**400 W servo motor for small robot axes and feeders**

**Who and why**
- Our customers build small machines and buy motors as components and as spares.
- A spare must bolt on, plug in and run on the drive already in the cabinet. Every motor that doesn't fit comes back to us.

**Performance**
- 1.27 N m continuous at 3000 rpm, 3.82 N m peak, 5000 rpm top speed.
- Existing drive: 200 to 230 V three-phase supply, 2.8 A continuous and 8.5 A peak (rms).
- Position feedback: 8192 counts a turn over one RS-485 pair, fed with 5 V. The axis must start without hunting for its angle.
- The drive holds position, so no brake.

**What it must fit**
- 80 mm square flange, pilot 70 h7 and 3 mm high, four M6 screws on a 90 mm circle, driven from behind.
- Shaft end 14 h6, its tip 30 mm ahead of the mounting face, with an open-ended 5 N9 keyway for a 5 x 5 x 16 key.
- Flying leads, at least 250 mm to the plug: a four-way power plug at 6.35 mm pitch and a six-way IEEE 1394 pattern encoder plug.

**Limits**
- Body no more than 100 mm long behind the mounting face.
- Rigid parts of the cable outlets no more than 20 mm above the 80 mm square.
- Mass no more than 2.5 kg.

**Loads and life**
- 245 N radial, 5 mm from the shaft's tip, with 68 N axial.
- Bearings last 15,000 h at 3000 rpm under both loads.
- Either lead takes a 50 N pull.

**Environment**
- Full continuous torque in 40 °C air, bolted to a metal machine frame.
- IP55, except at the shaft opening and the plugs.

**Service and variants**
- Bearings and position feedback can be replaced without scrapping the winding.
- A variant with a shaft oil seal will follow and should share the housing.

**Business**
- 20,000 a year.
- Direct cost no more than €80, leads included.

## Design

**What the flange leaves me**

The flange, pilot, shaft and drive are given. I can choose what happens inside an 80 mm square and 100 mm of length. The power checks: 1.27 N m x 314 rad/s = 399 W.

The M6 screws are driven from behind, so each corner of the body needs a lengthwise recess. At 14.5 mm each way with a 7 mm root radius, the recess clears a 10 mm screw head by 1 mm. Its root lies 39 mm from the axis. A 74 mm bore then leaves 2 mm of wall there and 3 mm at the flats, so 74 mm is the stator's outside.

**Getting the torque into 38 mm of steel**

I take eight poles and twelve teeth with one coil on each tooth. The alternative is an overlapping winding. Its coil ends would need about 12 mm at each end against the 4.4 mm that my bobbins overhang, and that makes the body 102 mm long, over the limit.

The rotor is 32.8 mm over its band in a 33.5 mm bore, a gap of 0.35 mm. Rated torque asks a shear of 1.27 / (2π x 0.0164² x 0.038) = 20 kPa at the gap, and peak torque 60 kPa. That calls for neodymium. Sixteen arcs sit in two rows of eight. Eight poles and twelve teeth cog every 15 degrees, so I turn the rows 7.5 degrees apart and the main ripple cancels. At 5000 rpm each 3.6 g arc pulls outward with 0.0036 x 524² x 0.0148 = 15 N. Epoxy and a 0.15 mm glass-fibre band hold it.

Each tooth carries 64 turns of 0.56 mm wire, with four coils a phase in series. I estimate 1.4 N m at 2.6 A and 3.9 N m at 8 A with warm magnets. At 0.54 N m/A the line voltage at 5000 rpm is 0.54 x 524 / √3 = 163 V, under the 200 V supply.

Up to a radius of 27 mm, neighbouring coils stand only 0.5 mm apart. A winding needle working in a one-piece core needs a wider lane than that and would cost copper. So I divide the core. A star of twelve teeth, tied at the bore by 0.5 mm bridges, takes ready-wound bobbins from outside. A ring yoke heated to 150 °C then drops over the tooth ends. Both are stamped from 0.5 mm electrical steel, 76 sheets each. The bobbins are PBT-GF30, moulded over their terminal pins, and a ring-shaped FR4 board joins all twelve coils.

**Heat**

The winding makes 3 x 1.9 Ω x 2.6² = 39 W cold and about 52 W at 110 °C, with 10.6 A/mm² in the wire. Air between coil and frame won't carry that, so the stator is potted in alumina-filled epoxy. The heat goes through the frame to the flange. The resin also covers the connection ring and anchors the three phase leads.

**Housing**

Aluminium, because of the mass limit. The housings come to about 0.5 kg; in iron the motor would approach 3 kg.

A one-piece cast pot would save a joint, but 1 degree of draft over 50.5 mm takes 0.9 mm out of the 2 mm wall at the recesses. So the frame is a sawn length of 6063-T6 extrusion between two die-cast A380 brackets. At 20,000 a year the casting dies pay for themselves, and machining is left to seats, spigots, joint faces and holes.

The frame is shrunk onto the stator with 0.1 mm of interference. Aluminium outgrows steel by 0.07 mm on 74 mm when 80 K warmer, so the grip fades when hot. A 2.5 mm pin therefore keys the yoke: 3.82 N m on a 35 mm lever is 110 N, or 22 MPa in the pin. The shrink fit also widens the frame's ends, and I size the bracket spigots, 74.06 and 73.02 mm, to the widened bores.

Four M3 x 60 screws tie the brackets together. At 1000 N each their friction holds 4 x 1000 x 0.15 x 0.041 = 25 N m.

**Shaft and bearings**

The radial load acts 31.5 mm ahead of the front bearing's middle, and the bearings are 61.5 mm apart. The front one sees 371 N and the rear one 126 N. I use a sealed 6202 in front and a 6001 behind. The front bearing reaches into the bore of the potted coil end, which saves length.

A wave washer preloads both with 89 N, so the rear bearing can carry 157 N axially. That makes it the one that decides life: an equivalent load of about 330 N against a 5.1 kN rating gives 3700 million turns, about 20,000 h.

The rear bearing is the located one, clamped by a steel retainer, because the encoder sits beside it. The front one slides. The shaft is C45. Its highest bending stress is 24 MPa, in the 14.5 mm grinding relief under the front bearing's rear edge. Even tripled for the relief's sharp corners, that is far below the 250 MPa or so that C45 bears in rotating bending.

**Knowing the angle**

A ready-made encoder with this resolution would take too much of €80, so I build one into the rear end. A magnet and a sensor chip would be cheaper still, but they would sit close to the rotor's and coils' stray fields. I choose light through a glass disc. It has 512 lines at 21 mm radius, interpolated sixteenfold to 8192 counts, and three pole tracks that give the magnets' angle at power-up. The fixed mask stands 0.5 mm off the disc. The disc's hub is ferritic stainless steel, which grows nearly as glass does. The encoder base is moulded PBT-GF30.

**Leads and water**

The power lead passes a port shared by frame and rear bracket, open toward the rear so that the lead can be laid in. A die-cast outlet carries the cap nut, claws and bush of an M12 cable gland. The bush grips 130 mm² of jacket: at 2 MPa and a friction of 0.5 that is 130 N. The encoder lead has a moulded outlet that squeezes a rubber bush.

The front joint has an O-ring, the rear joint liquid sealant, and the cover a gasket squeezed from 1 to 0.8 mm by stops round its screws. Three blind M2.5 holes inside the pilot wait for the oil seal's cover.

**Assembly and repair**

The stator is wound, closed, shrunk into the frame and potted. The rotor goes into the front bracket, then the stator is guided over it with the shaft between centres, because the magnets pull sideways. The rear bracket follows with its bearing, then the power outlet, encoder, cover and encoder outlet.

For repair, pry notches part both frame joints. The earth core has a loop about 140 mm long, so the rear bracket can lie beside the stator while its lug is unscrewed. A new encoder needs its angle to the magnets stored again.

**Check against the brief**

- Flange, pilot, shaft, keyway, plugs: met. Pilot 69.985, shaft 13.995, keyway 4.985 mm, the middles of h7, h6 and N9.
- Length: met, 87 mm of 100. Outlets: met, 17.2 mm of 20 at the gland nut. Mass: met, about 2.1 kg of 2.5.
- Leads: met, about 275 mm or more to either plug, against 250.
- Continuous and peak torque: to be tested. Peak has little margin at 8 A; the drive's 8.5 A is the reserve.
- Existing drive: by estimate 1.27 N m takes 2.4 of its 2.8 A and 3.82 N m takes 7.8 of its 8.5 A, which the torque test must confirm; the serial protocol is to be tested on it.
- 5000 rpm: to be tested under load; the no-load voltage leaves room.
- Feedback and start-up: the disc has the tracks for both, but the interpolating and RS-485 circuits, a regulator from the drive's 5 V to the photo sensor's 3.3 V and a memory for the magnets' angle are still to be drawn on the board; accuracy to be tested. Until the first edge of a pole track the angle is known only within 30 electrical degrees, which can cost 13% of the torque. Even 8.5 A then gives at most 3.6 N m, short of the peak. This is open: I must add a finer absolute track to the disc, or ask the buyer whether any axis starts at peak load.
- Bearing life: about 20,000 h by calculation for fatigue; the grease's life in the warm motor is to be tested.
- 50 N pull: to be tested on both leads; I estimate 130 N for the power lead's bush.
- 40 °C air: to be tested. I expect 105 to 122 °C in the winding and up to about 100 °C at the encoder board. There is no temperature sensor, so protection rests on the drive's overload trip, whose limit and delay must be checked against this winding's heating before release.
- IP55: to be tested. The outlet's seat crosses the frame joint, so its O-ring must bridge any step there.
- Repair: met for the bearings, as the winding stays whole in its frame; for the encoder, only once the board has that memory. Oil-seal variant: the front bracket has the holes for it; the seal and its cover are still to be designed.
- €80: not costed; that needs quotes for 20,000 a year. The extruded frame, die-cast brackets, stamped core and built-in encoder serve it.

One fit needs proof early: how far the shrink fit really widens the frame. The shaft's squareness to the mounting face depends on it.

design.py (build123d, millimetres) builds the pieces and their assembly, and ends with product, the parts list, where each made piece names the folder of its shop programs. Its other words: bodies: what moves as one, the first standing still; joins: how the copies of a body hold; joints: a tree, each at 0 in the pose drawn; cables: drawn only; order: each copy with the way it comes from, and how far; show: about six seconds of the product at work; in_place: wound, tied or threaded where it sits; yearly: how many are made in a year; spec: the ratings, loads, sizes and flows of such a product; drives: what moves each axis; tools: tool points with their payload; tolerances: datums, sizes and fits that matter, by piece. Part 1 of 2:

FILE: design.py
"""Flat AC servo motor: 400 W, 1.27 N m at 3000 rpm, 200 V class, 80 mm flange, optical serial encoder.

Round pieces have their axis along z, with +z toward the shaft's tip and +y toward the cables.
A name that ends in _AT is a depth behind the mounting face, but SHOE_AT and YOKE_AT are radii.
"""
from math import cos, hypot, radians, sin, tan

from build123d import *


# Housing
SIZE = 80
HALF = SIZE / 2
RECESS, RECESS_R, EDGE_R = 14.5, 7, 1.2  # corner recesses: the key's way to the mounting screws
FRAME_AT, REAR_AT, GASKET_AT, LENGTH = 11.5, 62, 68, 87
FRAME_LENGTH, REAR_THICK = REAR_AT - FRAME_AT, GASKET_AT - REAR_AT
DRAFT, CORE_DRAFT, CAST_R = 1, 3, 1
LEAD_IN, EDGE_BREAK = 0.4, 0.3
SCREW_X, SCREW_Y = 21, 35.5  # tie screws lie on one side of each recess, cover screws on the other
TIE_SCREWS = [(SCREW_X, SCREW_Y), (-SCREW_Y, SCREW_X), (-SCREW_X, -SCREW_Y), (SCREW_Y, -SCREW_X)]
COVER_SCREWS = [(-x, y) for x, y in TIE_SCREWS]
M3_CLEAR, M25_CLEAR, M2_CLEAR = 3.4, 2.9, 2.4
PRY_WIDTH, PRY_DEEP, PRY_HIGH = 7, 1.8, 1
# A dowel in each end of the frame clocks the bracket within 0.15 degrees, and leaves its centring to the spigot
DOWEL, DOWEL_PLACE, DOWEL_OUT, DOWEL_SEAT_DEEP = (2, 8), (15.5, -36.5), 3.5, 5.5
DOWEL_FIT, DOWEL_PLAY, DOWEL_ROOM = 0.02, 0.2, 4  # pressed into the frame, free in the bracket

# Front bracket: IEC-style flange, pilot 70 h7, four holes for M6 on a 90 circle
FLANGE_THICK, FLANGE_R = 8, 5
PILOT_D, PILOT_HIGH, PILOT_PLAY = 70, 3, 0.015  # the middle of h7
MOUNT_PCD, MOUNT_D = 90, 7
GROOVE_D, BOSS_D, BOSS_HIGH, BOSS_CHAMFER, NOSE_D, SHAFT_HOLE_D = 50, 39, 2.5, 0.8, 32, 19
OIL_SEAL_PCD, OIL_SEAL_ANGLE = 44.5, 90  # three M2.5 in the groove take the oil seal's cover of other versions
OIL_SEAL_TAP_DEEP, OIL_SEAL_DRILL_DEEP, OIL_SEAL_BOSS_D = 4, 5.5, 6  # blind
FRONT_WEB, FRONT_HUB_D, FRONT_HUB_AT, FRONT_POCKET_D = 3, 41, 9.5, 70
RIBS, RIB_THICK, RIB_AT = 9, 2, 8.5
FRONT_SPIGOT = 3
SEAL_CORD, SEAL_GROOVE_WIDE, SEAL_GROOVE_DEEP, SEAL_LAND = 1, 1.3, 0.8, 0.8
LOBE_CORE_D, LOBE_CORE_DEEP = 4.6, 8
TIE_MOUTH_D, TIE_MOUTH_DEEP = 3.4, 4.5  # the tie screws' tips show in these
WASHER, WASHER_WAVES, WASHER_ROOM, WASHER_PRESS = (34.2, 27.4, 0.46), 3, 2, 0.2  # preloads both bearings with 89 N

# Frame
FRAME_BORE, REAR_BORE, FRAME_HOLE_D = 74, 73, 3.8
# The stator widens both registers as it is shrunk in. The spigots are a transition fit in them as widened,
# which keeps the shaft square to the mounting face and true to the pilot within 0.04
FRONT_WIDENING, REAR_WIDENING, SPIGOT_PLAY = 0.07, 0.03, 0.01
FRONT_SPIGOT_D, REAR_SPIGOT_D = FRAME_BORE + FRONT_WIDENING - SPIGOT_PLAY, REAR_BORE + REAR_WIDENING - SPIGOT_PLAY
PORT_AT = 59.5
PORT_D = 8.6  # open toward the rear, so that the power lead is laid in
# The power outlet's seat is milled level in frame and rear bracket, in each from the axis of its register
OUTLET_SEAT, OUTLET_SEAT_PLAY, OUTLET_SEAT_R = HALF - 0.3, 0.3, 1.5
# A pin under the label keys the stator
STATOR_PIN, STATOR_PIN_AT, STATOR_PIN_Y, STATOR_PIN_PLAY = (2.5, 6), 28, 10, 0.1

# Bearings: bore, outside, width, outside of the inner ring
FRONT_BEARING = (15, 35, 11, 21.4)  # 6202
REAR_BEARING = (12, 28, 8, 17.1)  # 6001
FRONT_BEARING_AT, REAR_BEARING_AT = 1, 64  # the rear one is located, so that the encoder's gap stays as the shaft warms
SEAT_PLAY = 0.01  # the middle of H7
FRONT_SEAT_D, REAR_SEAT_D = FRONT_BEARING[1] + SEAT_PLAY, REAR_BEARING[1] + SEAT_PLAY
FRONT_SEAT_FLOOR, COLLAR_AT = WASHER_ROOM - FRONT_BEARING_AT, FRONT_BEARING_AT + FRONT_BEARING[2]

# Rear bracket
REAR_SPIGOT, REAR_POCKET_D = 2, 69
RETAINER_NIP = 0.15  # the bearing stands so far proud of the floor, and the retainer clamps its outer ring
FLOOR_AT = REAR_BEARING_AT + RETAINER_NIP
REAR_FLOOR, REAR_SHOULDER = FLOOR_AT - REAR_AT, REAR_BEARING_AT + REAR_BEARING[2] - REAR_AT
REAR_HUB_D, SHOULDER_D, SHOULDER_THICK = 34, 24, 1.5
REAR_HUB_END = REAR_SHOULDER + SHOULDER_THICK
TIE_HEAD_D, TIE_HEAD_DEEP, RETAINER_HEAD_DEEP = 6, 3.3, 0.5
RETAINER_PCD, RETAINER_ANGLE, RETAINER_THICK, RETAINER_FLAT, RETAINER_R = 41, 90, 2.5, 16, 7
EARTH_R, EARTH_TURN, LUG_D, LUG_THICK, LUG_BARREL_D, LUG_BARREL = 29, 195, 6, 0.8, 2.8, 4
LOCK_WASHER = (7, 3.2, 0.5)  # DIN 137 M3
OUTLET_TAP_DEEP = 4

# Stator
TEETH, FIRST_TOOTH = 12, 15
LAMINATION, SHEETS, STACK_AT = 0.5, 76, 15
STACK = LAMINATION * SHEETS
STATOR_BORE, SHRINK_FIT = 33.5, 0.1  # with bore and stack each within 0.015, the frame grips up to 100 C at the least
STAR_FIT, STAR_PLAY = 0.03, 0.06  # tight on the teeth's ends only: at 150 C the yoke is 0.1 wider, and drops over them
TOOTH_WIDE, SHOE_AT, YOKE_AT, TOOTH_END, TOOTH_R = 6, 18.3, 32, 33.3, 0.5
BRIDGE, SLOT_OPENING = 0.5, 2.6
WELD_GROOVES, WELD_GROOVE_D = 6, 1.6
BOBBIN_WALL, BOBBIN_PLAY, BOBBIN_DRAFT, BOBBIN_LEAD_IN, OVERHANG = 0.8, 0.1, 0.6, 0.3, 4.4
BOBBIN_R = BOBBIN_WALL / 2  # in the passage's corners, where it clears the tooth's, and at the cheeks' roots
END_PLAY = 0.35  # at each end of a bobbin: the sheets are stacked to height, varnish included, within half a sheet
# 64 turns in five layers, four coils and 1.9 ohm a phase: with warm magnets 1.4 N m at 2.6 A, and 3.9 N m at 8 A
WIRE_D, COIL_FROM, COIL_TO, COIL_BUILD, COIL_GAP = 0.56, 19.4, 30.9, 3, 0.5
PIN_D, PIN_LENGTH, PIN_DEEP, PIN_RADII, PIN_BOSS, WRAP = 1, 5, 2.5, (18.1, 32.2), 2.4, 0.6
PIN_POINT = (0.3, 0.5)  # across, long: it finds its hole from 0.55 off
BOBBIN_END = STACK / 2 + OVERHANG
STACK_MIDDLE, RING_AT = STACK_AT + STACK / 2, STACK_AT + STACK + OVERHANG + WRAP
RING_OD, RING_ID, BOARD_THICK = 68.5, 31, 1.2
PIN_HOLE_D, LEAD_HOLE_D = 1.4, 1.4
LEAD_RADII, LEAD_ANGLES = (26, 28.1, 30.2), (0, 30, 60)  # U, V and W lie side by side on the ring, each as far as its pad
LEAD_BEND_R, LEAD_BEND_ANGLE = 6, 77  # W's bend under the port, and where round the ring it ends
# The potting's mould bears on the frame's ends, so that its faces don't move with the stack's height
POTTING_AT, POTTING_ID, POTTING_OD, FUNNEL = 10, 36, 68, 2.5  # the funnel leads the rotor into the bore
CAP_FROM, CAP_TO, CAP_ID, CAP_PLAY = 56.2, 61, 29, 0.4  # 1 mm of resin or more over the ring, its pads and its pins
HUMP_TO, HUMP_RADII, HUMP_ANGLES = 61.8, (24, 32.5), (-10, 100)  # buries the three leads and their joints
EARTH_ROOM_D, EARTH_ROOM_AT, EARTH_LOOP_R = 7, 60.1, 30

# Rotor
SHAFT_D, SHAFT_OUT, TIP_CHAMFER = 14, 30, 0.7  # shaft end 14 h6
SHAFT_PLAY, KEY_FIT = 0.005, 0.015  # the middles of h6 and of the keyway's N9
KEY_WIDE, KEY_DEEP, KEY_LENGTH, KEY_ANGLE = 5, 3, 16, 55  # keyway for a 5 x 5 parallel key, DIN 6885
CENTRE_D, STUB_CENTRE_D = 3, 4
JOURNAL_FIT, CORE_FIT = 0.006, 0.03  # k5 journals; the core is shrunk on
COLLAR_D, CORE_BORE, NECK_D, STUB_D, STUB_END_AT = 21, 18, 15.5, 8, 75
RELIEF_WIDE, RELIEF_DEEP = 1.1, 0.25
STUB_PLAY, STUB_TAP_DEEP, TAP_RUN_OUT, CLAMP_GAP = 0.02, 7.5, 1.5, 0.3
POLES, SKEW, MAGNET_ARC = 8, 7.5, 42
CORE_D, ROTOR_D, MAGNET_EDGE, BAND_THICK = 26.5, 32.5, 1.2, 0.15
BALANCE_THICK, BALANCE_PLAY, BALANCE_PCD, BALANCE_HOLE_D = 2, 0.1, 25.5, 2.5

# Encoder
HUB_AT = REAR_BEARING_AT + REAR_BEARING[2]
HUB_NOSE, HUB_D, HUB_SEAT, HUB_PILOT_D, HUB_LENGTH = 2, 24, 3.5, 12, 5
DISC_D, DISC_THICK, DISC_PLAY, TRACK_R = 46, 1, 0.2, 21  # the disc is centred optically, and its bore stays free of glue
BOARD_AT, BOARD_D, BOARD_HOLE_D, BOARD_SCREW_D = 79, 60, 8, 2.7
BASE_HIGH = BOARD_AT - GASKET_AT
BASE_FLOOR, BASE_WALL, BASE_PLAY, BASE_DRAFT, HEAD_ROOM_D, TIP_ROOM = 1.8, 1.6, 0.2, 0.7, 6.4, (4.4, 0.7)
BASE_R = BASE_WALL / 2  # round the floor, and where posts and lamp holder join the wall
POST_PCD, POST_ANGLE, POST_D = 53, 30, 6
PEG_R, PEG_ANGLES, PEG_D, PEG_BOSS_D, PEG_PLAY = 27.8, (210, 330), 1.4, 2.8, 0.2
PEG_HIGH = 3  # the pegs find the board before the lamp's legs do
BASE_PEG_R, BASE_PEG_ANGLE, BASE_PEG, BASE_PEG_ROOM = 25, 300, (2, 1.8), 2.2  # clocks the base on the rear bracket
LAMP_D, LAMP_RIM_D, LAMP_RIM, LAMP_HIGH, HOLDER_D, HOLDER_HIGH = 3, 3.8, 1, 5.2, 6.4, 6
LEG_R, LEG_PITCH, LEG_SIZE, LEG_HOLE_D, LEG_GUIDE = 26, 2.54, 0.5, 0.9, (1, 1.2)
LAMP_SOCKET, LEG_IN, LEG_FUNNEL, LEG_GRIP = (2.5, 5, 4), 2.5, 1.6, 0.04  # the lamp plugs into the board
SENSOR, SLIT_MASK = (4, 4, 1.5), (3.5, 3.5, 0.5)  # the mask stands 0.5 off the disc
SOCKET, SOCKET_Y, SOCKET_BACK, SOCKET_NOTCH, SOCKET_PITCH = (8, 4.2, 3.4), 26.9, 0.8, 14, 1.25  # five ways
LEAD_PLUG, LEAD_PLUG_KEY, LEAD_PLUG_GRIP = (6.8, 4.4, 2.2), 2, 0.04
LEAD_PLUG_Y = SOCKET_Y + SOCKET_BACK - SOCKET[1] / 2

# Cover and its gasket
GASKET_THICK, GASKET_GAP, GASKET_WIDE = 1, 0.8, 3.5
STOP_D, STOP_PLAY = 6.4, 0.2  # stops round the cover's screws set the gasket's squeeze to 20%
COVER_AT = GASKET_AT + GASKET_GAP
COVER_DEEP = LENGTH - COVER_AT
COVER_WALL, COVER_CORE_DRAFT, COLUMN_CORE_D, COLUMN_CORE_DEEP = 2, 2, 5.5, 15
COVER_EDGE_R, NOTCH_DEEP, NOTCH_R = 0.7, 5, 4
TAP_RIB_WIDE, TAP_RIB_THICK, CLAMP_TAP_DEEP, CLAMP_DRILL_DEEP = 6, 8.5, 5.5, 6.8  # blind, so that no water gets in
PLUG_HOLE_D = 7.5  # the encoder lead's plug passes through it

# Power outlet: its spigot takes the bush, the claws and the cap nut of an M12 x 1.5 cable gland
# Its screws stand 3 ahead of its heel: at 600 N each they hold twice the moment of the O-ring and of a 60 N pull on the lead
OUTLET, OUTLET_R, OUTLET_EAR, OUTLET_SCREW, OUTLET_HEAD_ROOM = (15, 21, 5), 0.8, 2.6, (-4.5, 8.3), 2.4
GLAND_D, GLAND_PITCH, GLAND_TOP, GLAND_BORE, GLAND_RELIEF, GLAND_CHAMFER = 12, 1.5, 11.5, 7.5, (10, 1.6), 0.7
# Squeezed by 27%, and still by 22% if the two halves of the seat step by 0.07
OUTLET_SEAL_D, OUTLET_SEAL_CORD, OUTLET_SEAL_DEEP = 9.5, 1.5, 1.1
NUT_FROM, NUT_FLATS, NUT_CORNERS, NUT_HEX, NUT_HIGH, NUT_DOME, NUT_THREAD = 6, 15, 16.6, 6, 11.5, 2.5, 6.5
# The claws close the bush on 130 mm2 of the jacket: at 2 MPa it holds 130 N and 0.45 N m
BUSH_D, BUSH_HIGH, BUSH_SEAT, BUSH_SQUEEZE, BUSH_GRIP = 8.8, 6, 1.5, 0.5, 0.4
CLAWS, CLAW_WALL, CLAW_HIGH, CLAW_RING, CLAW_SLIT, CLAW_CONE, CLAW_BITE = 8, 0.7, 4.8, 1, 0.6, 1.8, 0.4
POWER_CABLE_D, CORE_WIRE_D = 7, 2
JACKET_END = 36.7  # from the axis: the jacket covers the cores through the port

# Encoder outlet
CLAMP_AT, CLAMP, CLAMP_CORNER, CLAMP_CORNER_R, CLAMP_EDGE_R = 75.5, (13, 25, 9), 3.2, 1.5, 0.8
CLAMP_SCREW_Y, CLAMP_EAR, CLAMP_NOTCH = 9, 5.5, 6.4
ENCODER_CABLE_D, CABLE_HOLE_D, SIGNAL_WIRE_D = 6, 6.5, 0.9
CLAMP_BUSH_D, CLAMP_BUSH_HIGH, CLAMP_CORE_D, CLAMP_CORE_DEEP = 10, 4, 2.4, 4.3
CLAMP_CORES = [(x, y) for x in (-4, 4) for y in (-6.4, 6.4)]

LABEL, LABEL_R, LABEL_AT = (21, 36, 0.1), 1.5, 36

# Power plug: four ways of the Universal MATE-N-LOK pattern
PLUG_PITCH, PLUG_BODY, PLUG_LENGTH = 6.35, (13, 26, 7.4), 26
SILO_D, SILO_BORE, SILO_DEEP, SILO_KEY, CONTACT_D, CONTACT_LENGTH = 5.9, 4.2, 11, (3.2, 5.2), 2.1, 9
LATCH, LATCH_FROM, LATCH_Y, LATCH_WEB, LATCH_RIB = (18, 1.2, 9), 11, 15, (1.5, 7), (1.5, 0.5)
EYE, EYE_WINDOW, EYE_Z, EYE_THICK = (15, 6.4), (7, 2.6), 5.5, 1.8
SLEEVE_STEP, SLEEVE_LENGTH, SLEEVE_WALL, SLEEVE_NECK_D = 16, 27, 0.5, 5.6

# Encoder plug: six ways of the IEEE 1394 pattern
HOOD_SIDE, HOOD_THICK, HOOD_NOSE = [(0, 6.5), (4, 8), (21, 9), (28, 8)], 10, (4, 14.4, 5.5)
BUTTON, BUTTON_PLACE, BUTTON_PLAY, BUTTON_RIBS = (8, 3, 7), (9.5, 9), 0.5, 6
HOOD_SEAM, HOOD_STEPS, HOOD_DIMPLE = 0.3, ((2.5, 7.4), (20, 8.9)), (2, -2)
SHELL, SHELL_R, SHELL_WALL, SHELL_DEEP, SHELL_TONGUE = (11.4, 6, 9), 1.6, 0.5, 7, (6, 1.4)
SHELL_FROM = HOOD_SIDE[-1][0] + HOOD_NOSE[0]

# Screw heads: across, high
PAN_HEADS, CAP_HEAD = {2: (4, 1.6), 2.5: (5, 2.1), 3: (5.6, 2.4)}, (5.5, 3)


def polar(radius, angle):
    return radius * cos(radians(angle)), radius * sin(radians(angle))


def slope(angle):
    return tan(radians(angle))


def pattern(diameter, count, start):
    return [polar(diameter / 2, start + 360 * k / count) for k in range(count)]


MOUNT_HOLES = pattern(MOUNT_PCD, 4, 45)
RETAINER_SCREWS = pattern(RETAINER_PCD, 3, RETAINER_ANGLE)
POSTS = pattern(POST_PCD, 3, POST_ANGLE)
PEGS = [polar(PEG_R, angle) for angle in PEG_ANGLES]
LAMP_LEGS = [(LEG_R, side * LEG_PITCH / 2) for side in (1, -1)]
EARTH = (-EARTH_R, 0)
BASE_PEG_PLACE = polar(BASE_PEG_R, BASE_PEG_ANGLE)
OIL_SEAL_HOLES = pattern(OIL_SEAL_PCD, 3, OIL_SEAL_ANGLE)
TOOTH_ANGLES = [FIRST_TOOTH + 360 * k / TEETH for k in range(TEETH)]
PINS = [polar(radius, angle) for angle in TOOTH_ANGLES for radius in PIN_RADII]
LEAD_PADS = [polar(radius, angle) for radius, angle in zip(LEAD_RADII, LEAD_ANGLES)]
LEAD_AT, LEAD_BEND = RING_AT + BOARD_THICK + CORE_WIRE_D / 2, polar(LEAD_RADII[-1] + LEAD_BEND_R, LEAD_BEND_ANGLE)
OUTLET_SCREWS = [(OUTLET_SCREW[0], side * OUTLET_SCREW[1]) for side in (-1, 1)]
CLAMP_SCREWS = [(0, side * CLAMP_SCREW_Y) for side in (-1, 1)]
PLUG_WAYS = [((k - 1.5) * PLUG_PITCH, 0) for k in range(4)]


def rounded(corners, z=0, plane=Plane.XY):
    """An outline through corners (x, y) or (x, y, radius)."""
    with BuildSketch(plane.offset(z)) as outline:
        Polygon(*[corner[:2] for corner in corners], align=None)
        for x, y, *radius in corners:
            if any(radius):
                fillet(outline.vertices().sort_by_distance((x, y, 0))[0], *radius)
    return outline.sketch


def profile(*points):
    """Half of a round piece's section, as (radius, z)."""
    return rounded(points, plane=Plane.XZ)


def annulus(outside, inside, z=0):
    with BuildSketch(Plane.XY.offset(z)) as ring:
        Circle(outside / 2)
        Circle(inside / 2, mode=Mode.SUBTRACT)
    return ring.sketch


def circles(places, diameter, z=0):
    with BuildSketch(Plane.XY.offset(z)) as holes:
        with Locations(*places):
            Circle(diameter / 2)
    return holes.sketch


def spun(corners, angle):
    c, s = cos(radians(angle)), sin(radians(angle))
    return [(x * c - y * s, x * s + y * c, radius) for x, y, radius in corners]


def repeated(corners, count, start=0):
    return [corner for k in range(count) for corner in spun(corners, start + 360 * k / count)]


FLAT = HALF - RECESS
BODY_CORNERS = repeated([(HALF, FLAT, EDGE_R), (FLAT, FLAT, RECESS_R), (FLAT, HALF, EDGE_R)], 4)


def pry_notches(z):
    with BuildSketch(Plane.XY.offset(z)) as notches:
        with GridLocations(SIZE, 0, 2, 1):
            RectangleRounded(2 * PRY_DEEP, PRY_WIDTH, 1)
    return notches.sketch


def front_pocket():
    """The ribbed room behind the flange."""
    end = FRAME_AT + FRONT_SPIGOT
    hub_root = FRONT_HUB_D / 2 + (FRONT_HUB_AT - FRONT_WEB) * slope(CORE_DRAFT)
    rim_root = FRONT_POCKET_D / 2 - (end - FRONT_WEB) * slope(CORE_DRAFT)
    with BuildPart() as pocket:
        revolve(profile((hub_root, -FRONT_WEB), (rim_root, -FRONT_WEB), (FRONT_POCKET_D / 2, -end), (0, -end),
                        (0, -FRONT_HUB_AT), (FRONT_HUB_D / 2, -FRONT_HUB_AT)), Axis.Z)
        with BuildSketch(Plane.XY.offset(-FRONT_WEB)):
            with PolarLocations((FRONT_HUB_D + FRONT_POCKET_D) / 4, RIBS, OIL_SEAL_ANGLE):
                Rectangle((FRONT_POCKET_D - FRONT_HUB_D) / 2 + 2, RIB_THICK + 2 * (RIB_AT - FRONT_WEB) * slope(CORE_DRAFT))
        extrude(amount=FRONT_WEB - RIB_AT, taper=CORE_DRAFT, mode=Mode.SUBTRACT)
        extrude(circles(OIL_SEAL_HOLES, OIL_SEAL_BOSS_D, -FRONT_WEB), amount=FRONT_WEB - RIB_AT, taper=CORE_DRAFT, mode=Mode.SUBTRACT)
        fillet([edge for floor in pocket.faces().group_by(Axis.Z)[-1] for edge in floor.edges()], CAST_R)
    return pocket.part


def flange(deep):
    """The square flange, with a blend into each corner recess behind it."""
    with BuildPart() as body:
        Box(2 * SIZE, 2 * SIZE, FLANGE_THICK, align=(Align.CENTER, Align.CENTER, Align.MAX))
        extrude(rounded(BODY_CORNERS), amount=-deep, taper=DRAFT)
        fillet(body.faces().filter_by(Plane.XY).sort_by(Axis.Z)[1].inner_wires()[0].edges(), CAST_R)
        with BuildSketch():
            RectangleRounded(SIZE, SIZE, FLANGE_R)
        extrude(amount=-deep, taper=DRAFT, mode=Mode.INTERSECT)
    return body.part


def make_front_bracket():
    """z = 0 is the mounting face."""
    pilot, seat, spigot, end = (PILOT_D - PILOT_PLAY) / 2, FRONT_SEAT_D / 2, FRONT_SPIGOT_D / 2, FRAME_AT + FRONT_SPIGOT
    with BuildPart() as bracket:
        add(flange(FRAME_AT))
        revolve(profile((0, PILOT_HIGH), (pilot - LEAD_IN, PILOT_HIGH), (pilot, PILOT_HIGH - LEAD_IN), (pilot, -FRAME_AT),
                        (spigot, -FRAME_AT), (spigot, LEAD_IN - end), (spigot - LEAD_IN, -end), (0, -end)), Axis.Z)
        add(front_pocket(), mode=Mode.SUBTRACT)
        # Groove and stepped boss inside the pilot
        revolve(profile((NOSE_D / 2 - EDGE_BREAK, PILOT_HIGH), (GROOVE_D / 2 + LEAD_IN, PILOT_HIGH), (GROOVE_D / 2, PILOT_HIGH - LEAD_IN), (GROOVE_D / 2, 0), (BOSS_D / 2, 0),
                        (BOSS_D / 2, BOSS_HIGH - BOSS_CHAMFER), (BOSS_D / 2 - BOSS_CHAMFER, BOSS_HIGH), (NOSE_D / 2, BOSS_HIGH),
                        (NOSE_D / 2, PILOT_HIGH - EDGE_BREAK)), Axis.Z, mode=Mode.SUBTRACT)
        # Bearing seat, H7: the outer ring slides in it
        revolve(profile((0, PILOT_HIGH), (SHAFT_HOLE_D / 2, PILOT_HIGH), (SHAFT_HOLE_D / 2, FRONT_SEAT_FLOOR), (seat, FRONT_SEAT_FLOOR),
                        (seat, LEAD_IN - FRONT_HUB_AT), (seat + LEAD_IN, -FRONT_HUB_AT), (0, -FRONT_HUB_AT)), Axis.Z, mode=Mode.SUBTRACT)
        extrude(annulus(SIZE, FRONT_SPIGOT_D - 2 * SEAL_GROOVE_DEEP, -FRAME_AT - SEAL_LAND), amount=-SEAL_GROOVE_WIDE, mode=Mode.SUBTRACT)
        extrude(pry_notches(-FRAME_AT), amount=PRY_HIGH, taper=5, mode=Mode.SUBTRACT)
        extrude(circles(COVER_SCREWS, LOBE_CORE_D, -FRAME_AT), amount=LOBE_CORE_DEEP, taper=CORE_DRAFT, mode=Mode.SUBTRACT)
        extrude(circles(TIE_SCREWS, TIE_MOUTH_D), amount=-TIE_MOUTH_DEEP, taper=2, mode=Mode.SUBTRACT)
        with Locations(*MOUNT_HOLES):
            Hole(MOUNT_D / 2)
        with Locations(*TIE_SCREWS):
            Hole(3 / 2)
        for diameter, deep in ((2.5, OIL_SEAL_TAP_DEEP), (2.05, OIL_SEAL_DRILL_DEEP)):
            extrude(circles(OIL_SEAL_HOLES, diameter), amount=-deep, mode=Mode.SUBTRACT)
        extrude(circles([DOWEL_PLACE], DOWEL[0] + DOWEL_PLAY, -FRAME_AT), amount=DOWEL_ROOM, mode=Mode.SUBTRACT)
        # The mouths that a hand meets are chamfered
        for places, diameter, z, way in ((MOUNT_HOLES, MOUNT_D, 0, -1), (MOUNT_HOLES, MOUNT_D, -FLANGE_THICK, 1), (TIE_SCREWS, TIE_MOUTH_D, 0, -1),
                                         (OIL_SEAL_HOLES, 2.5, 0, -1), ([(0, 0)], SHAFT_HOLE_D, PILOT_HIGH, -1)):
            extrude(circles(places, diameter + 2 * EDGE_BREAK, z), amount=2 * way * EDGE_BREAK, taper=45, mode=Mode.SUBTRACT)
    return bracket.part


OUTLET_SEAT_WIDE, OUTLET_SEAT_AT = OUTLET[1] + 2 * OUTLET_SEAT_PLAY, PORT_AT - OUTLET[0] / 2 - OUTLET_SEAT_PLAY


def outlet_seat(origin_at):
    """The seat's outline on a piece whose z = 0 lies at that depth. It runs out at the rear."""
    with BuildSketch(Plane.XZ.offset(-OUTLET_SEAT)) as seat:
        with Locations((0, origin_at - OUTLET_SEAT_AT)):
            RectangleRounded(OUTLET_SEAT_WIDE, 2 * OUTLET[0], OUTLET_SEAT_R, align=(Align.CENTER, Align.MAX))
    return seat.sketch


def make_frame():
    """z = 0 is the front end. The stator is shrunk into the bore, against its step."""
    step = STACK_AT + STACK - FRAME_AT
    with BuildPart() as frame:
        extrude(rounded(BODY_CORNERS), amount=-FRAME_LENGTH)
        revolve(profile((0, 0), (FRAME_BORE / 2 + LEAD_IN, 0), (FRAME_BORE / 2, -LEAD_IN), (FRAME_BORE / 2, -step), (REAR_BORE / 2, -step),
                        (REAR_BORE / 2, LEAD_IN - FRAME_LENGTH), (REAR_BORE / 2 + LEAD_IN, -FRAME_LENGTH), (0, -FRAME_LENGTH)), Axis.Z, mode=Mode.SUBTRACT)
        with Locations(*TIE_SCREWS, *COVER_SCREWS):
            Hole(FRAME_HOLE_D / 2)
        with BuildSketch(Plane.XZ):
            with Locations((0, FRAME_AT - PORT_AT)):
                Circle(PORT_D / 2)
        extrude(amount=-HALF, mode=Mode.SUBTRACT)
        extrude(outlet_seat(FRAME_AT), amount=-1, mode=Mode.SUBTRACT)
        for z, deep in ((0, -DOWEL_SEAT_DEEP), (-FRAME_LENGTH, DOWEL_SEAT_DEEP)):
            extrude(circles([DOWEL_PLACE], DOWEL[0] - DOWEL_FIT, z), amount=deep, mode=Mode.SUBTRACT)
        with BuildSketch(Plane.YZ):
            with Locations((STATOR_PIN_Y, FRAME_AT - STATOR_PIN_AT)):
                Circle((STATOR_PIN[0] - DOWEL_FIT) / 2)
        extrude(amount=-HALF, mode=Mode.SUBTRACT)
    return frame.part


def rear_port():
    with BuildSketch(Plane.XZ.offset(3 - REAR_POCKET_D / 2)) as port:
        with Locations((0, REAR_AT - PORT_AT)):
            Circle(PORT_D / 2)
    return port.sketch


def make_rear_bracket():
    """z = 0 is the face that meets the frame; liquid sealant closes this joint, up to the outlet's O-ring."""
    seat, spigot = REAR_SEAT_D / 2, REAR_SPIGOT_D / 2
    rim_root = REAR_POCKET_D / 2 - (REAR_SPIGOT + REAR_FLOOR) * slope(5)
    with BuildPart() as bracket:
        extrude(rounded(BODY_CORNERS), amount=-REAR_THICK, taper=DRAFT)
        revolve(profile((0, REAR_SPIGOT), (spigot - LEAD_IN, REAR_SPIGOT), (spigot, REAR_SPIGOT - LEAD_IN), (spigot, 0), (REAR_HUB_D / 2, 0),
                        (REAR_HUB_D / 2, LEAD_IN - REAR_HUB_END), (REAR_HUB_D / 2 - LEAD_IN, -REAR_HUB_END), (0, -REAR_HUB_END)), Axis.Z)
        # Pocket, and the bearing seat (H7) with its shoulder
        revolve(profile((0, REAR_SPIGOT), (REAR_POCKET_D / 2, REAR_SPIGOT), (rim_root, -REAR_FLOOR), (seat + LEAD_IN, -REAR_FLOOR), (seat, -REAR_FLOOR - LEAD_IN),
                        (seat, -REAR_SHOULDER), (SHOULDER_D / 2, -REAR_SHOULDER), (SHOULDER_D / 2, -REAR_HUB_END), (0, -REAR_HUB_END)), Axis.Z, mode=Mode.SUBTRACT)
        extrude(rear_port(), amount=-HALF, mode=Mode.SUBTRACT)
        extrude(pry_notches(0), amount=-PRY_HIGH, taper=5, mode=Mode.SUBTRACT)
        for places, diameter, sunk in ((TIE_SCREWS, M3_CLEAR, TIE_HEAD_DEEP), (RETAINER_SCREWS, M25_CLEAR, RETAINER_HEAD_DEEP)):
            with Locations(*places):
                Hole(diameter / 2)
            extrude(circles(places, TIE_HEAD_D, -REAR_THICK), amount=sunk, mode=Mode.SUBTRACT)
        with Locations(*COVER_SCREWS, EARTH):
            Hole(3 / 2)
        with Locations(*POSTS):
            Hole(2.5 / 2)
        extrude(circles([DOWEL_PLACE], DOWEL[0] + DOWEL_PLAY), amount=-DOWEL_ROOM, mode=Mode.SUBTRACT)
        extrude(circles([BASE_PEG_PLACE], BASE_PEG[0] + PEG_PLAY, -REAR_THICK), amount=BASE_PEG_ROOM, mode=Mode.SUBTRACT)
        extrude(outlet_seat(REAR_AT), amount=-1, mode=Mode.SUBTRACT)
        with BuildSketch(Plane.XZ.offset(-OUTLET_SEAT)):
            with Locations(*[(y, REAR_AT - PORT_AT + x) for x, y in OUTLET_SCREWS]):
                Circle(2 / 2)
        extrude(amount=OUTLET_TAP_DEEP, mode=Mode.SUBTRACT)
    return bracket.part


RETAINER_CORNERS = repeated([(2 * RETAINER_FLAT, 0, RETAINER_R)], 3, RETAINER_ANGLE)


def make_retainer():
    with BuildPart() as retainer:
        extrude(rounded(RETAINER_CORNERS), amount=RETAINER_THICK)
        Hole(SHOULDER_D / 2)
        with Locations(*RETAINER_SCREWS):
            Hole(2.5 / 2)
    return retainer.part


def cover_pad(high):
    """The level pad under the encoder outlet, standing high above the cover's top."""
    with BuildSketch() as pad:
        with Locations((0, HALF - 1)):
            Rectangle(CLAMP[1] + 1, 1 + high, align=(Align.CENTER, Align.MIN))
    return pad.sketch


PAD_LENGTH = CLAMP_AT + CLAMP[0] / 2 - COVER_AT


def cover_room():
    """The mouth of the cover: columns for its screws and over the tie screws' heads, and two ribs for the outlet's screws."""
    wall, side, column = HALF - COVER_WALL, FLAT - COVER_WALL - 1, NOTCH_R + COVER_WALL - 0.4
    eighth = [(wall, SCREW_X - column, 1.2), (SCREW_Y - column, SCREW_X - column, 4), (SCREW_Y - column, side, 2)]
    quarter = eighth + [(y, x, radius) for x, y, radius in eighth[::-1]]
    ribs = [(x + way * TAP_RIB_WIDE / 2, y, 1.2) for x in (CLAMP_SCREW_Y, -CLAMP_SCREW_Y)
            for way, y in ((1, wall), (1, HALF - TAP_RIB_THICK), (-1, HALF - TAP_RIB_THICK), (-1, wall))]
    return quarter + ribs + repeated(quarter, 4)[len(quarter):]


def screw_notch(angle, radius, z):
    x, y = SCREW_Y - radius, SCREW_X - radius
    return rounded(spun([(x, y, radius), (HALF + 2, y, 0), (HALF + 2, HALF, 0), (x, HALF, 0)], angle), z)


def cover_shell():
    """The cover as it is cast, without the pad. z = 0 is its rim."""
    column = COVER_DEEP - NOTCH_DEEP + GASKET_GAP
    with BuildPart() as room:
        extrude(rounded(cover_room()), amount=COVER_WALL - COVER_DEEP, taper=COVER_CORE_DRAFT)
        fillet(room.faces().sort_by(Axis.Z)[0].edges(), 0.5)
    with BuildPart() as shell:
        extrude(rounded(BODY_CORNERS), amount=-COVER_DEEP, taper=DRAFT)
        fillet(shell.faces().sort_by(Axis.Z)[0].edges(), COVER_EDGE_R)
        add(room.part, mode=Mode.SUBTRACT)
        for angle in range(0, 360, 90):
            extrude(screw_notch(angle, NOTCH_R + 0.3, -COVER_DEEP), amount=NOTCH_DEEP, taper=CORE_DRAFT, mode=Mode.SUBTRACT)
        extrude(circles(COVER_SCREWS, STOP_D), amount=GASKET_GAP, taper=CORE_DRAFT)
        extrude(circles(COVER_SCREWS, M3_CLEAR + 2 * column * slope(COVER_CORE_DRAFT), GASKET_GAP), amount=-column, taper=COVER_CORE_DRAFT, mode=Mode.SUBTRACT)
        extrude(circles(TIE_SCREWS, COLUMN_CORE_D), amount=-COLUMN_CORE_DEEP, taper=COVER_CORE_DRAFT, mode=Mode.SUBTRACT)
    return shell.part


def make_cover():
    with BuildPart() as cover:
        add(cover_shell())
        extrude(cover_pad(0), amount=-PAD_LENGTH)
        with Locations(Plane((0, HALF, COVER_AT - CLAMP_AT), x_dir=(0, 0, 1), z_dir=(0, 1, 0))):
            Hole(PLUG_HOLE_D / 2, 2 * COVER_WALL)
            with Locations(*CLAMP_SCREWS):
                CounterBoreHole(2.5 / 2, 3 / 2, CLAMP_TAP_DEEP, CLAMP_DRILL_DEEP)
    return cover.part


GASKET_WINDOW = repeated([(HALF - GASKET_WIDE, SCREW_X / 2, 3), (SCREW_X / 2, HALF - GASKET_WIDE, 3)], 4)


def make_cover_gasket():
    """The cover's columns also press it round the counterbores of the tie screws."""
    with BuildPart() as gasket:
        extrude(rounded(BODY_CORNERS), amount=GASKET_THICK)
        extrude(rounded(GASKET_WINDOW), amount=GASKET_THICK, mode=Mode.SUBTRACT)
        with Locations(*COVER_SCREWS):
            Hole((STOP_D + STOP_PLAY) / 2)
    return gasket.part


def outlet_block():
    """The power outlet's foot with its two ears and its O-ring's seat. z = 0 lies on its milled seat."""
    with BuildPart() as block:
        with BuildSketch():
            RectangleRounded(OUTLET[0], OUTLET[1], OUTLET_R)
        extrude(amount=OUTLET[2], taper=2)
        with BuildSketch(Plane.XY.offset(OUTLET[2])):
            with Locations(*[(x - 2, y + (2 if y > 0 else -2)) for x, y in OUTLET_SCREWS]):
                RectangleRounded(2 * OUTLET_HEAD_ROOM + 4, 2 * OUTLET_HEAD_ROOM + 4, OUTLET_HEAD_ROOM)
        extrude(amount=OUTLET_EAR - OUTLET[2], taper=5, mode=Mode.SUBTRACT)
        extrude(circles([(0, 0)], OUTLET_SEAL_D + 2 * OUTLET_SEAL_CORD + 0.3), amount=OUTLET_SEAL_DEEP, taper=10, mode=Mode.SUBTRACT)
        extrude(circles([(0, 0)], GLAND_BORE + 2 * LEAD_IN, OUTLET_SEAL_DEEP), amount=2 * LEAD_IN, taper=45, mode=Mode.SUBTRACT)  # no edge meets the cable
    return block.part


def make_power_outlet():
    top, relief = OUTLET[2], OUTLET[2] + GLAND_RELIEF[1]
    with BuildPart() as outlet:
        add(outlet_block())
        revolve(profile((0, top), (GLAND_RELIEF[0] / 2, top), (GLAND_RELIEF[0] / 2, relief), (GLAND_D / 2, relief), (GLAND_D / 2, GLAND_TOP - GLAND_CHAMFER),
                        (GLAND_D / 2 - GLAND_CHAMFER, GLAND_TOP), (0, GLAND_TOP)), Axis.Z)
        with Locations((0, 0, GLAND_TOP)):
            CounterBoreHole(GLAND_BORE / 2, BUSH_D / 2, BUSH_SEAT)
        with Locations(*OUTLET_SCREWS):
            Hole(M2_CLEAR / 2)
    return outlet.part


def make_encoder_outlet():
    """z = 0 lies on the cover. It squeezes a rubber bush onto the cover and round the cable."""
    pocket = CLAMP_BUSH_HIGH - BUSH_SQUEEZE
    with BuildPart() as clamp:
        with BuildSketch() as foot:
            Rectangle(CLAMP[0], CLAMP[1])
            chamfer(foot.vertices(), CLAMP_CORNER)
            fillet(foot.vertices(), CLAMP_CORNER_R)
        extrude(amount=CLAMP[2], taper=DRAFT)
        fillet(clamp.faces().sort_by(Axis.Z)[-1].edges(), CLAMP_EDGE_R)
        with BuildSketch(Plane.XY.offset(CLAMP[2])):
            with Locations(*[(x, y * 1.5) for x, y in CLAMP_SCREWS]):
                SlotCenterToCenter(CLAMP_SCREW_Y, CLAMP_NOTCH, rotation=90)
        extrude(amount=CLAMP_EAR - CLAMP[2], taper=2, mode=Mode.SUBTRACT)
        extrude(circles([(0, 0)], CLAMP_BUSH_D + 0.2), amount=pocket, taper=2, mode=Mode.SUBTRACT)
        extrude(circles([(0, 0)], CABLE_HOLE_D, pocket), amount=CLAMP[2] - pocket, taper=DRAFT, mode=Mode.SUBTRACT)
        extrude(circles(CLAMP_SCREWS, M3_CLEAR), amount=CLAMP_EAR, taper=DRAFT, mode=Mode.SUBTRACT)
        extrude(circles(CLAMP_CORES, CLAMP_CORE_D), amount=CLAMP_CORE_DEEP, taper=2, mode=Mode.SUBTRACT)
    return clamp.part


def make_label():
    with BuildPart() as label:
        with BuildSketch():
            RectangleRounded(LABEL[0], LABEL[1], LABEL_R)
        extrude(amount=LABEL[2])
    return label.part


def tooth_corners(root, play=0, fit=0):
    """One tooth's shank and end, pointing along +x; play widens it and fit shortens it to the yoke's notch."""
    half, end = (TOOTH_WIDE + play) / 2, TOOTH_END - fit / 2
    return [(root, -half, 0), (end, -half, TOOTH_R), (end, half, TOOTH_R), (root, half, 0)]


def slot_corners():
    """The mouth between two shoes, which ends on the bridge."""
    half, floor = SLOT_OPENING / 2, STATOR_BORE / 2 + BRIDGE
    lip = SHOE_AT / cos(radians(180 / TEETH)) - half * slope(180 / TEETH)
    return spun([(lip, -half, 0), (floor, -half, TOOTH_R), (floor, half, TOOTH_R), (lip, half, 0)], 180 / TEETH)


STAR_CORNERS = repeated(tooth_corners(SHOE_AT) + slot_corners(), TEETH, FIRST_TOOTH)
YOKE_CORNERS = repeated(tooth_corners(YOKE_AT, STAR_PLAY, STAR_FIT) + [(YOKE_AT, YOKE_AT * slope(180 / TEETH), 0)], TEETH, FIRST_TOOTH)
WELD_PLACES = pattern(FRAME_BORE, WELD_GROOVES, FIRST_TOOTH)
KEY_NOTCH = [(x, STATOR_PIN_Y + side * (STATOR_PIN[0] + STATOR_PIN_PLAY) / 2, 0.3)
             for x, side in ((-FRAME_BORE / 2, 1), (-FRAME_BORE / 2, -1), *[(STATOR_PIN[1] + STATOR_PIN_PLAY - HALF, side) for side in (-1, 1)])]


def make_tooth_lamination():
    """Twelve teeth, tied at the bore by bridges so thin that they saturate."""
    with BuildPart() as lamination:
        extrude(rounded(STAR_CORNERS), amount=LAMINATION)
        Hole(STATOR_BORE / 2)
    return lamination.part


def make_yoke_lamination():
    """The ring that closes the flux; its notches take the ends of the teeth."""
    with BuildPart() as lamination:
        extrude(circles([(0, 0)], FRAME_BORE + SHRINK_FIT), amount=LAMINATION)
        extrude(rounded(YOKE_CORNERS), amount=LAMINATION, mode=Mode.SUBTRACT)
        with Locations(*WELD_PLACES):
            Hole(WELD_GROOVE_D / 2)
        extrude(rounded(KEY_NOTCH), amount=LAMINATION, mode=Mode.SUBTRACT)
    return lamination.part


def slot_half(radius):
    """How far a coil may reach from its tooth's middle."""
    return radius * slope(180 / TEETH) - COIL_GAP / 2


TUBE_FROM, TUBE_TO = SHOE_AT + BOBBIN_PLAY, YOKE_AT - BOBBIN_PLAY
TUBE_TAPER = (TUBE_TO - TUBE_FROM) * slope(BOBBIN_DRAFT)
PASSAGE = (TOOTH_WIDE + 2 * (BOBBIN_PLAY + TUBE_TAPER), STACK + 2 * (END_PLAY + TUBE_TAPER))
TUBE, TUBE_R = (PASSAGE[0] + 2 * BOBBIN_WALL, PASSAGE[1] + 2 * BOBBIN_WALL), BOBBIN_R + BOBBIN_WALL
CHEEKS = ((TUBE_FROM, COIL_FROM, slot_half(TUBE_FROM)), (COIL_TO, TUBE_TO, slot_half(COIL_TO)))


def across_tooth(radius):
    return Plane((0, radius, 0), x_dir=(1, 0, 0), z_dir=(0, 1, 0))


def bobbin_passage():
    """The tooth's way: widest, and chamfered, at the end that goes on first."""
    with BuildPart() as passage:
        for radius, more in ((0, BOBBIN_LEAD_IN), (TUBE_FROM, BOBBIN_LEAD_IN), (TUBE_FROM + BOBBIN_LEAD_IN, 0), (TUBE_TO, -TUBE_TAPER)):
            with BuildSketch(across_tooth(radius)):
                RectangleRounded(PASSAGE[0] + 2 * more, PASSAGE[1] + 2 * more, BOBBIN_R + more)
        loft(ruled=True)
    return passage.part


def pin_bosses():
    with BuildSketch(Plane.YZ) as bosses:
        with Locations(*[(radius, -BOBBIN_END) for radius in PIN_RADII]):
            Rectangle(PIN_BOSS, PIN_DEEP + 1, align=(Align.CENTER, Align.MIN))
    return bosses.sketch


def make_bobbin():
    """The origin lies on the motor's axis, in the middle of the stack; the tooth points along +y."""
    with BuildPart() as bobbin:
        with BuildSketch(across_tooth(COIL_FROM - 0.3)):
            RectangleRounded(*TUBE, TUBE_R)
        extrude(amount=COIL_TO - COIL_FROM + 0.6)
        for inner, outer, half_width in CHEEKS:
            with BuildSketch(Plane.YZ):
                with Locations((inner, 0)):
                    Rectangle(outer - inner, 2 * BOBBIN_END, align=(Align.MIN, Align.CENTER))
            extrude(amount=half_width, both=True, taper=BOBBIN_DRAFT)
        roots = bobbin.edges().filter_by_position(Axis.Z, -TUBE[1] / 2 - 0.1, TUBE[1] / 2 + 0.1).filter_by_position(Axis.X, -TUBE[0] / 2 - 0.1, TUBE[0] / 2 + 0.1)
        fillet([edge for cheek in (COIL_FROM, COIL_TO) for edge in roots.filter_by_position(Axis.Y, cheek - 0.1, cheek + 0.1)], BOBBIN_R)
        extrude(pin_bosses(), amount=PIN_BOSS / 2, both=True)
        add(bobbin_passage(), mode=Mode.SUBTRACT)
        extrude(circles([(0, radius) for radius in PIN_RADII], PIN_D, -BOBBIN_END), amount=PIN_DEEP, mode=Mode.SUBTRACT)
    return bobbin.part


def coil_outside():
    full_at = (TUBE[0] / 2 + COIL_BUILD + COIL_GAP / 2) / slope(180 / TEETH)
    with BuildPart() as outside:
        for radius in (COIL_FROM, full_at, COIL_TO):
            build = min(slot_half(radius) - TUBE[0] / 2, COIL_BUILD)
            with BuildSketch(across_tooth(radius)):
                RectangleRounded(TUBE[0] + 2 * build, TUBE[1] + 2 * build, TUBE_R + build)
        loft(ruled=True)
    return outside.part


def coil_tails():
    """The start and the end of the wire, each led over a cheek and wrapped round its pin."""
    with BuildPart() as tails:
        for pin, turn in zip(PIN_RADII, (COIL_FROM + WIRE_D, COIL_TO - WIRE_D)):
            with BuildSketch(Plane.YZ):
                with BuildLine():
                    FilletPolyline((turn, -TUBE[1] / 2 - WIRE_D), (turn, -BOBBIN_END - WRAP / 2), (pin, -BOBBIN_END - WRAP / 2), radius=WIRE_D)
                trace(line_width=WIRE_D)
            extrude(amount=WIRE_D / 2, both=True)
        extrude(circles([(0, pin) for pin in PIN_RADII], PIN_D + 2 * WIRE_D, -BOBBIN_END), amount=-WRAP)
    return tails.part


def make_coil():
    with BuildPart() as coil:
        add(coil_outside())
        with BuildSketch(across_tooth(COIL_FROM)):
            RectangleRounded(*TUBE, TUBE_R)
        extrude(amount=COIL_TO - COIL_FROM, mode=Mode.SUBTRACT)
        fillet([edge for end in coil.faces().filter_by(Plane.XZ) for mouth in end.inner_wires() for edge in mouth.edges()], BOBBIN_R)
        add(coil_tails())
        extrude(circles([(0, pin) for pin in PIN_RADII], PIN_D, -BOBBIN_END), amount=-WRAP, mode=Mode.SUBTRACT)
    return coil.part


def make_coil_pin():
    with BuildPart() as pin:
        revolve(profile((0, 0), (PIN_D / 2, 0), (PIN_D / 2, PIN_POINT[1] - PIN_LENGTH), (PIN_POINT[0] / 2, -PIN_LENGTH), (0, -PIN_LENGTH)), Axis.Z)
    return pin.part


def make_connection_ring():
    with BuildPart() as ring:
        extrude(annulus(RING_OD, RING_ID), amount=BOARD_THICK)
        with Locations(*PINS):
            Hole(PIN_HOLE_D / 2)
        with Locations(*LEAD_PADS):
            Hole(LEAD_HOLE_D / 2)
    return ring.part


def lead_run(radius, angle):
    """A phase core from the jacket's end, round its bend and along the connection ring to its pad, as (x, y)."""
    bend = LEAD_RADII[-1] + LEAD_BEND_R - radius
    turn = [(LEAD_BEND[0] - u, LEAD_BEND[1] - v) for u, v in (polar(bend, LEAD_BEND_ANGLE * k / 2) for k in range(3))]
    return [(turn[0][0], JACKET_END), *turn, polar(radius, (LEAD_BEND_ANGLE + angle) / 2), polar(radius, angle)]


LEAD_RUNS = [lead_run(radius, angle) for radius, angle in zip(LEAD_RADII, LEAD_ANGLES)]


def make_potting():
    """The epoxy round the coils, over every live joint and round the three leads, which it anchors. The origin is the bobbins'."""
    # It also runs into the slots' mouths, the ring's holes and the play of the bobbins
    front, ring, cap_from, cap_to, hump = (STACK_MIDDLE - depth for depth in (POTTING_AT, RING_AT, CAP_FROM, CAP_TO, HUMP_TO))
    end, bore, rim, shoulder = STACK / 2, STATOR_BORE / 2, REAR_POCKET_D / 2 - CAP_PLAY, STACK_MIDDLE - REAR_AT + REAR_SPIGOT + CAP_PLAY
    with BuildPart() as winding:
        add(coil_outside())
        add(coil_tails())
        for inner, outer, half_width in CHEEKS:
            with Locations((0, (inner + outer) / 2, 0)):
                Box(2 * half_width, outer - inner, 2 * BOBBIN_END)
        extrude(pin_bosses(), amount=PIN_BOSS / 2, both=True)
    with BuildPart() as potting:
        revolve(profile((bore, end), (POTTING_OD / 2, end), (POTTING_OD / 2, front), (POTTING_ID / 2, front), (POTTING_ID / 2, end + FUNNEL)), Axis.Z)
        revolve(profile((bore, -end), (REAR_BORE / 2, -end), (REAR_BORE / 2, shoulder), (rim, shoulder), (rim, cap_to), (CAP_ID / 2, cap_to),
                        (CAP_ID / 2, cap_from), (bore, cap_from)), Axis.Z)
        with BuildSketch(Plane.XZ.rotated((0, 0, HUMP_ANGLES[0]))):
            with Locations((HUMP_RADII[0], hump)):
                Rectangle(HUMP_RADII[1] - HUMP_RADII[0], cap_to - hump, align=Align.MIN)
        revolve(axis=Axis.Z, revolution_arc=HUMP_ANGLES[1] - HUMP_ANGLES[0])
        with BuildSketch(Plane.XY.offset(cap_to)):
            offset(rounded(RETAINER_CORNERS), CAP_PLAY)
        extrude(amount=hump - cap_to, mode=Mode.SUBTRACT)
        extrude(circles([EARTH], EARTH_ROOM_D, cap_to), amount=CAP_TO - EARTH_ROOM_AT, mode=Mode.SUBTRACT)
        with BuildSketch(Plane.XY.offset(-end)):
            RegularPolygon(COIL_TO, TEETH, major_radius=False, rotation=FIRST_TOOTH + 180 / TEETH)
            RegularPolygon(COIL_FROM, TEETH, major_radius=False, rotation=FIRST_TOOTH + 180 / TEETH, mode=Mode.SUBTRACT)
        extrude(amount=STACK)
        with PolarLocations(0, TEETH, FIRST_TOOTH):
            add(winding.part, mode=Mode.SUBTRACT)
        extrude(annulus(RING_OD, RING_ID, ring), amount=-BOARD_THICK, mode=Mode.SUBTRACT)
        with Locations(*[(x, y, PIN_DEEP - BOBBIN_END) for x, y in PINS]):
            add(make_coil_pin(), mode=Mode.SUBTRACT)
        for run in LEAD_RUNS:
            with BuildSketch(Plane.XY.offset(ring - BOARD_THICK)):
                with BuildLine():
                    Line(*run[:2])
                    ThreePointArc(*run[1:4])
                    ThreePointArc(*run[3:])
                trace(line_width=CORE_WIRE_D + 0.2)
            extrude(amount=CORE_WIRE_D, dir=(0, 0, -1), mode=Mode.SUBTRACT)
    return potting.part

def shaft_profile(stock=0):
    """The shaft's outline from tip to stub, as (radius, z); stock stays on the seats that are ground."""
    end, front, core, rear = (d / 2 + stock for d in (SHAFT_D - SHAFT_PLAY, FRONT_BEARING[0] + JOURNAL_FIT, CORE_BORE + CORE_FIT, REAR_BEARING[0] + JOURNAL_FIT))
    stub = (STUB_D - STUB_PLAY) / 2 + stock
    core_from, core_to, rear_to = STACK_AT - BALANCE_THICK, STACK_AT + STACK + BALANCE_THICK + 1, HUB_AT - CLAMP_GAP
    return [(end - TIP_CHAMFER, SHAFT_OUT), (end, SHAFT_OUT - TIP_CHAMFER), (end, PILOT_HIGH + 0.5), (front, PILOT_HIGH - 0.5), (front, -COLLAR_AT),
            (COLLAR_D / 2, -COLLAR_AT), (COLLAR_D / 2, -core_from), (core, -core_from), (core, 0.8 - core_to), (core - 0.3, -core_to),
            (NECK_D / 2, -core_to), (NECK_D / 2, -REAR_BEARING_AT), (rear, -REAR_BEARING_AT), (rear, LEAD_IN - rear_to), (rear - LEAD_IN, -rear_to),
            (stub, -rear_to), (stub, LEAD_IN - STUB_END_AT), (stub - LEAD_IN, -STUB_END_AT)]


# Run-outs for the grinding wheel: the seat's diameter and the z of the groove's front edge
RELIEFS = [(FRONT_BEARING[0], RELIEF_WIDE - COLLAR_AT), (CORE_BORE, BALANCE_THICK - STACK_AT), (REAR_BEARING[0], -REAR_BEARING_AT)]


def make_shaft():
    """z = 0 lies in the mounting face; the keyway looks along +y."""
    with BuildPart() as shaft:
        revolve(profile((0, SHAFT_OUT - CENTRE_D / 2 / slope(30)), (CENTRE_D / 2, SHAFT_OUT), *shaft_profile(), (0, -STUB_END_AT)), Axis.Z)
        for diameter, z in RELIEFS:
            extrude(annulus(diameter + 1, diameter - 2 * RELIEF_DEEP, z), amount=-RELIEF_WIDE, mode=Mode.SUBTRACT)
        with BuildSketch(Plane.XZ.offset(KEY_DEEP - SHAFT_D / 2)):
            with Locations((0, SHAFT_OUT)):
                SlotCenterToCenter(2 * KEY_LENGTH, KEY_WIDE - KEY_FIT, rotation=90)
        extrude(amount=-KEY_DEEP, mode=Mode.SUBTRACT)
        # Centre hole and M3 thread for the encoder hub's screw
        tap_end, major, minor = STUB_TAP_DEEP - STUB_END_AT, 3 / 2, 2.5 / 2
        revolve(profile((0, -STUB_END_AT), (STUB_CENTRE_D / 2, -STUB_END_AT), (major, (STUB_CENTRE_D / 2 - major) / slope(30) - STUB_END_AT), (major, tap_end),
                        (minor, tap_end), (minor, tap_end + TAP_RUN_OUT), (0, tap_end + TAP_RUN_OUT + minor * slope(20))), Axis.Z, mode=Mode.SUBTRACT)
    return shaft.part


def make_rotor_core():
    with BuildPart() as core:
        extrude(annulus(CORE_D, CORE_BORE), amount=-STACK)
        chamfer([edge for edge in core.edges().filter_by(GeomType.CIRCLE) if edge.radius < CORE_D / 2 - 1], LEAD_IN)
    return core.part


def make_magnet():
    """An arc that thins toward its edges, for a sine-shaped field.
    The arcs are bonded unmagnetised, in a comb jig that sets pitch and skew; the banded rotor is then magnetised."""
    inner, edge, half = CORE_D / 2, CORE_D / 2 + MAGNET_EDGE, MAGNET_ARC / 2
    with BuildPart() as magnet:
        with BuildSketch():
            with BuildLine():
                ThreePointArc(polar(inner, -half), (inner, 0), polar(inner, half))
                Line(polar(inner, half), polar(edge, half))
                ThreePointArc(polar(edge, half), (ROTOR_D / 2, 0), polar(edge, -half))
                Line(polar(edge, -half), polar(inner, -half))
            make_face()
        extrude(amount=STACK / 2, dir=(0, 0, -1))
    return magnet.part


BALANCE_HOLES = pattern(BALANCE_PCD, POLES, 0)


def make_balance_ring():
    """Its holes take balancing putty."""
    with BuildPart() as ring:
        extrude(annulus(ROTOR_D, CORE_BORE + BALANCE_PLAY), amount=BALANCE_THICK)
        with Locations(*BALANCE_HOLES):
            Hole(BALANCE_HOLE_D / 2)
    return ring.part


def make_band():
    with BuildPart() as band:
        extrude(annulus(ROTOR_D + 2 * BAND_THICK, ROTOR_D), amount=-STACK - 2 * BALANCE_THICK)
    return band.part


def ball_track(width, land, play):
    """The balls' section where they run in the inner ring."""
    with BuildSketch(Plane.XZ) as track:
        with Locations((land / 2 + width / 8, width / 2)):
            Circle(width / 4 + play)
    return track.sketch


def make_inner_ring(bore, outside, width, land):
    with BuildPart() as ring:
        extrude(annulus(land, bore), amount=width)
        chamfer([edge for edge in ring.edges().filter_by(GeomType.CIRCLE) if edge.radius < bore / 2 + 0.1], 0.3)
        revolve(ball_track(width, land, 0.03), Axis.Z, mode=Mode.SUBTRACT)
    return ring.part


def make_outer_ring(bore, outside, width, land):
    with BuildPart() as ring:
        extrude(annulus(outside, land + 0.4), amount=width)
        chamfer([edge for edge in ring.edges().filter_by(GeomType.CIRCLE) if edge.radius > outside / 2 - 0.1], 0.5)
        for z in (0, width - 0.3):
            extrude(annulus(outside - (land - bore), land, z), amount=0.3, mode=Mode.SUBTRACT)
        revolve(ball_track(width, land, 0), Axis.Z)
    return ring.part


def make_wave_washer():
    """3.8 high when free. z = 0 is the face of the bearing, on whose outer ring it presses."""
    (outside, inside, strip), steps = WASHER, 8 * WASHER_WAVES
    heights = [cos(radians(45 * k + 22.5)) / cos(radians(22.5)) for k in range(steps + 1)]
    with BuildPart() as washer:
        for start in (0, steps // 2):
            for k in range(start, start + steps // 2 + 1):
                rise = (WASHER_ROOM + WASHER_PRESS - strip) * (1 + heights[k]) / 2
                with BuildSketch(Plane.XZ.rotated((0, 0, 360 * k / steps))):
                    with Locations((inside / 2, rise - WASHER_PRESS)):
                        Rectangle((outside - inside) / 2, strip, align=Align.MIN)
            loft(ruled=True)
    return washer.part


def make_o_ring(bore, cord):
    with BuildPart() as ring:
        Torus((bore + cord) / 2, cord / 2)
    return ring.part


def make_dowel(d, length):
    """ISO 2338."""
    with BuildPart() as dowel:
        Cylinder(d / 2, length, align=(Align.CENTER, Align.CENTER, Align.MIN))
        chamfer(dowel.edges().filter_by(GeomType.CIRCLE), d / 10)
    return dowel.part


def hub_profile():
    """The encoder hub's outside from nose to pilot, as (radius, z)."""
    pilot = (HUB_PILOT_D - DISC_PLAY) / 2
    return [(NECK_D / 2, 0), (NECK_D / 2, -HUB_NOSE), (HUB_D / 2, -HUB_NOSE), (HUB_D / 2, -HUB_SEAT), (pilot, -HUB_SEAT), (pilot, 0.3 - HUB_LENGTH), (pilot - 0.3, -HUB_LENGTH)]


HUB_BORE_DEEP = STUB_END_AT - HUB_AT + CLAMP_GAP


def make_encoder_hub():
    """z = 0 clamps the rear bearing's inner ring. Ferritic steel grows nearly as the glass does: 70 K put under 10 MPa into the disc."""
    with BuildPart() as hub:
        revolve(profile((STUB_D / 2 + 0.3, 0), *hub_profile(), (M3_CLEAR / 2, -HUB_LENGTH), (M3_CLEAR / 2, -HUB_BORE_DEEP),
                        (STUB_D / 2, -HUB_BORE_DEEP), (STUB_D / 2, -0.3)), Axis.Z)
    return hub.part


def make_code_disc():
    """Beside its lines and index lie the pole tracks U, V and W, four periods a turn: they give the magnets' angle at standstill."""
    with BuildPart() as disc:
        extrude(annulus(DISC_D, HUB_PILOT_D), amount=-DISC_THICK)
    return disc.part


def lamp_way():
    """The opening through which the lamp and its legs go into the encoder base."""
    with BuildSketch() as way:
        with Locations(((TRACK_R + LEG_R) / 2, 0)):
            SlotCenterToCenter(LEG_R - TRACK_R, LAMP_RIM_D + 0.4)
    return way.sketch


def leg_way():
    """The shaft in which the lamp's legs rise to their guide holes."""
    with BuildSketch() as way:
        with Locations((LEG_R, 0)):
            SlotCenterToCenter(LEG_PITCH, 2 * LEG_GUIDE[0], rotation=90)
    return way.sketch
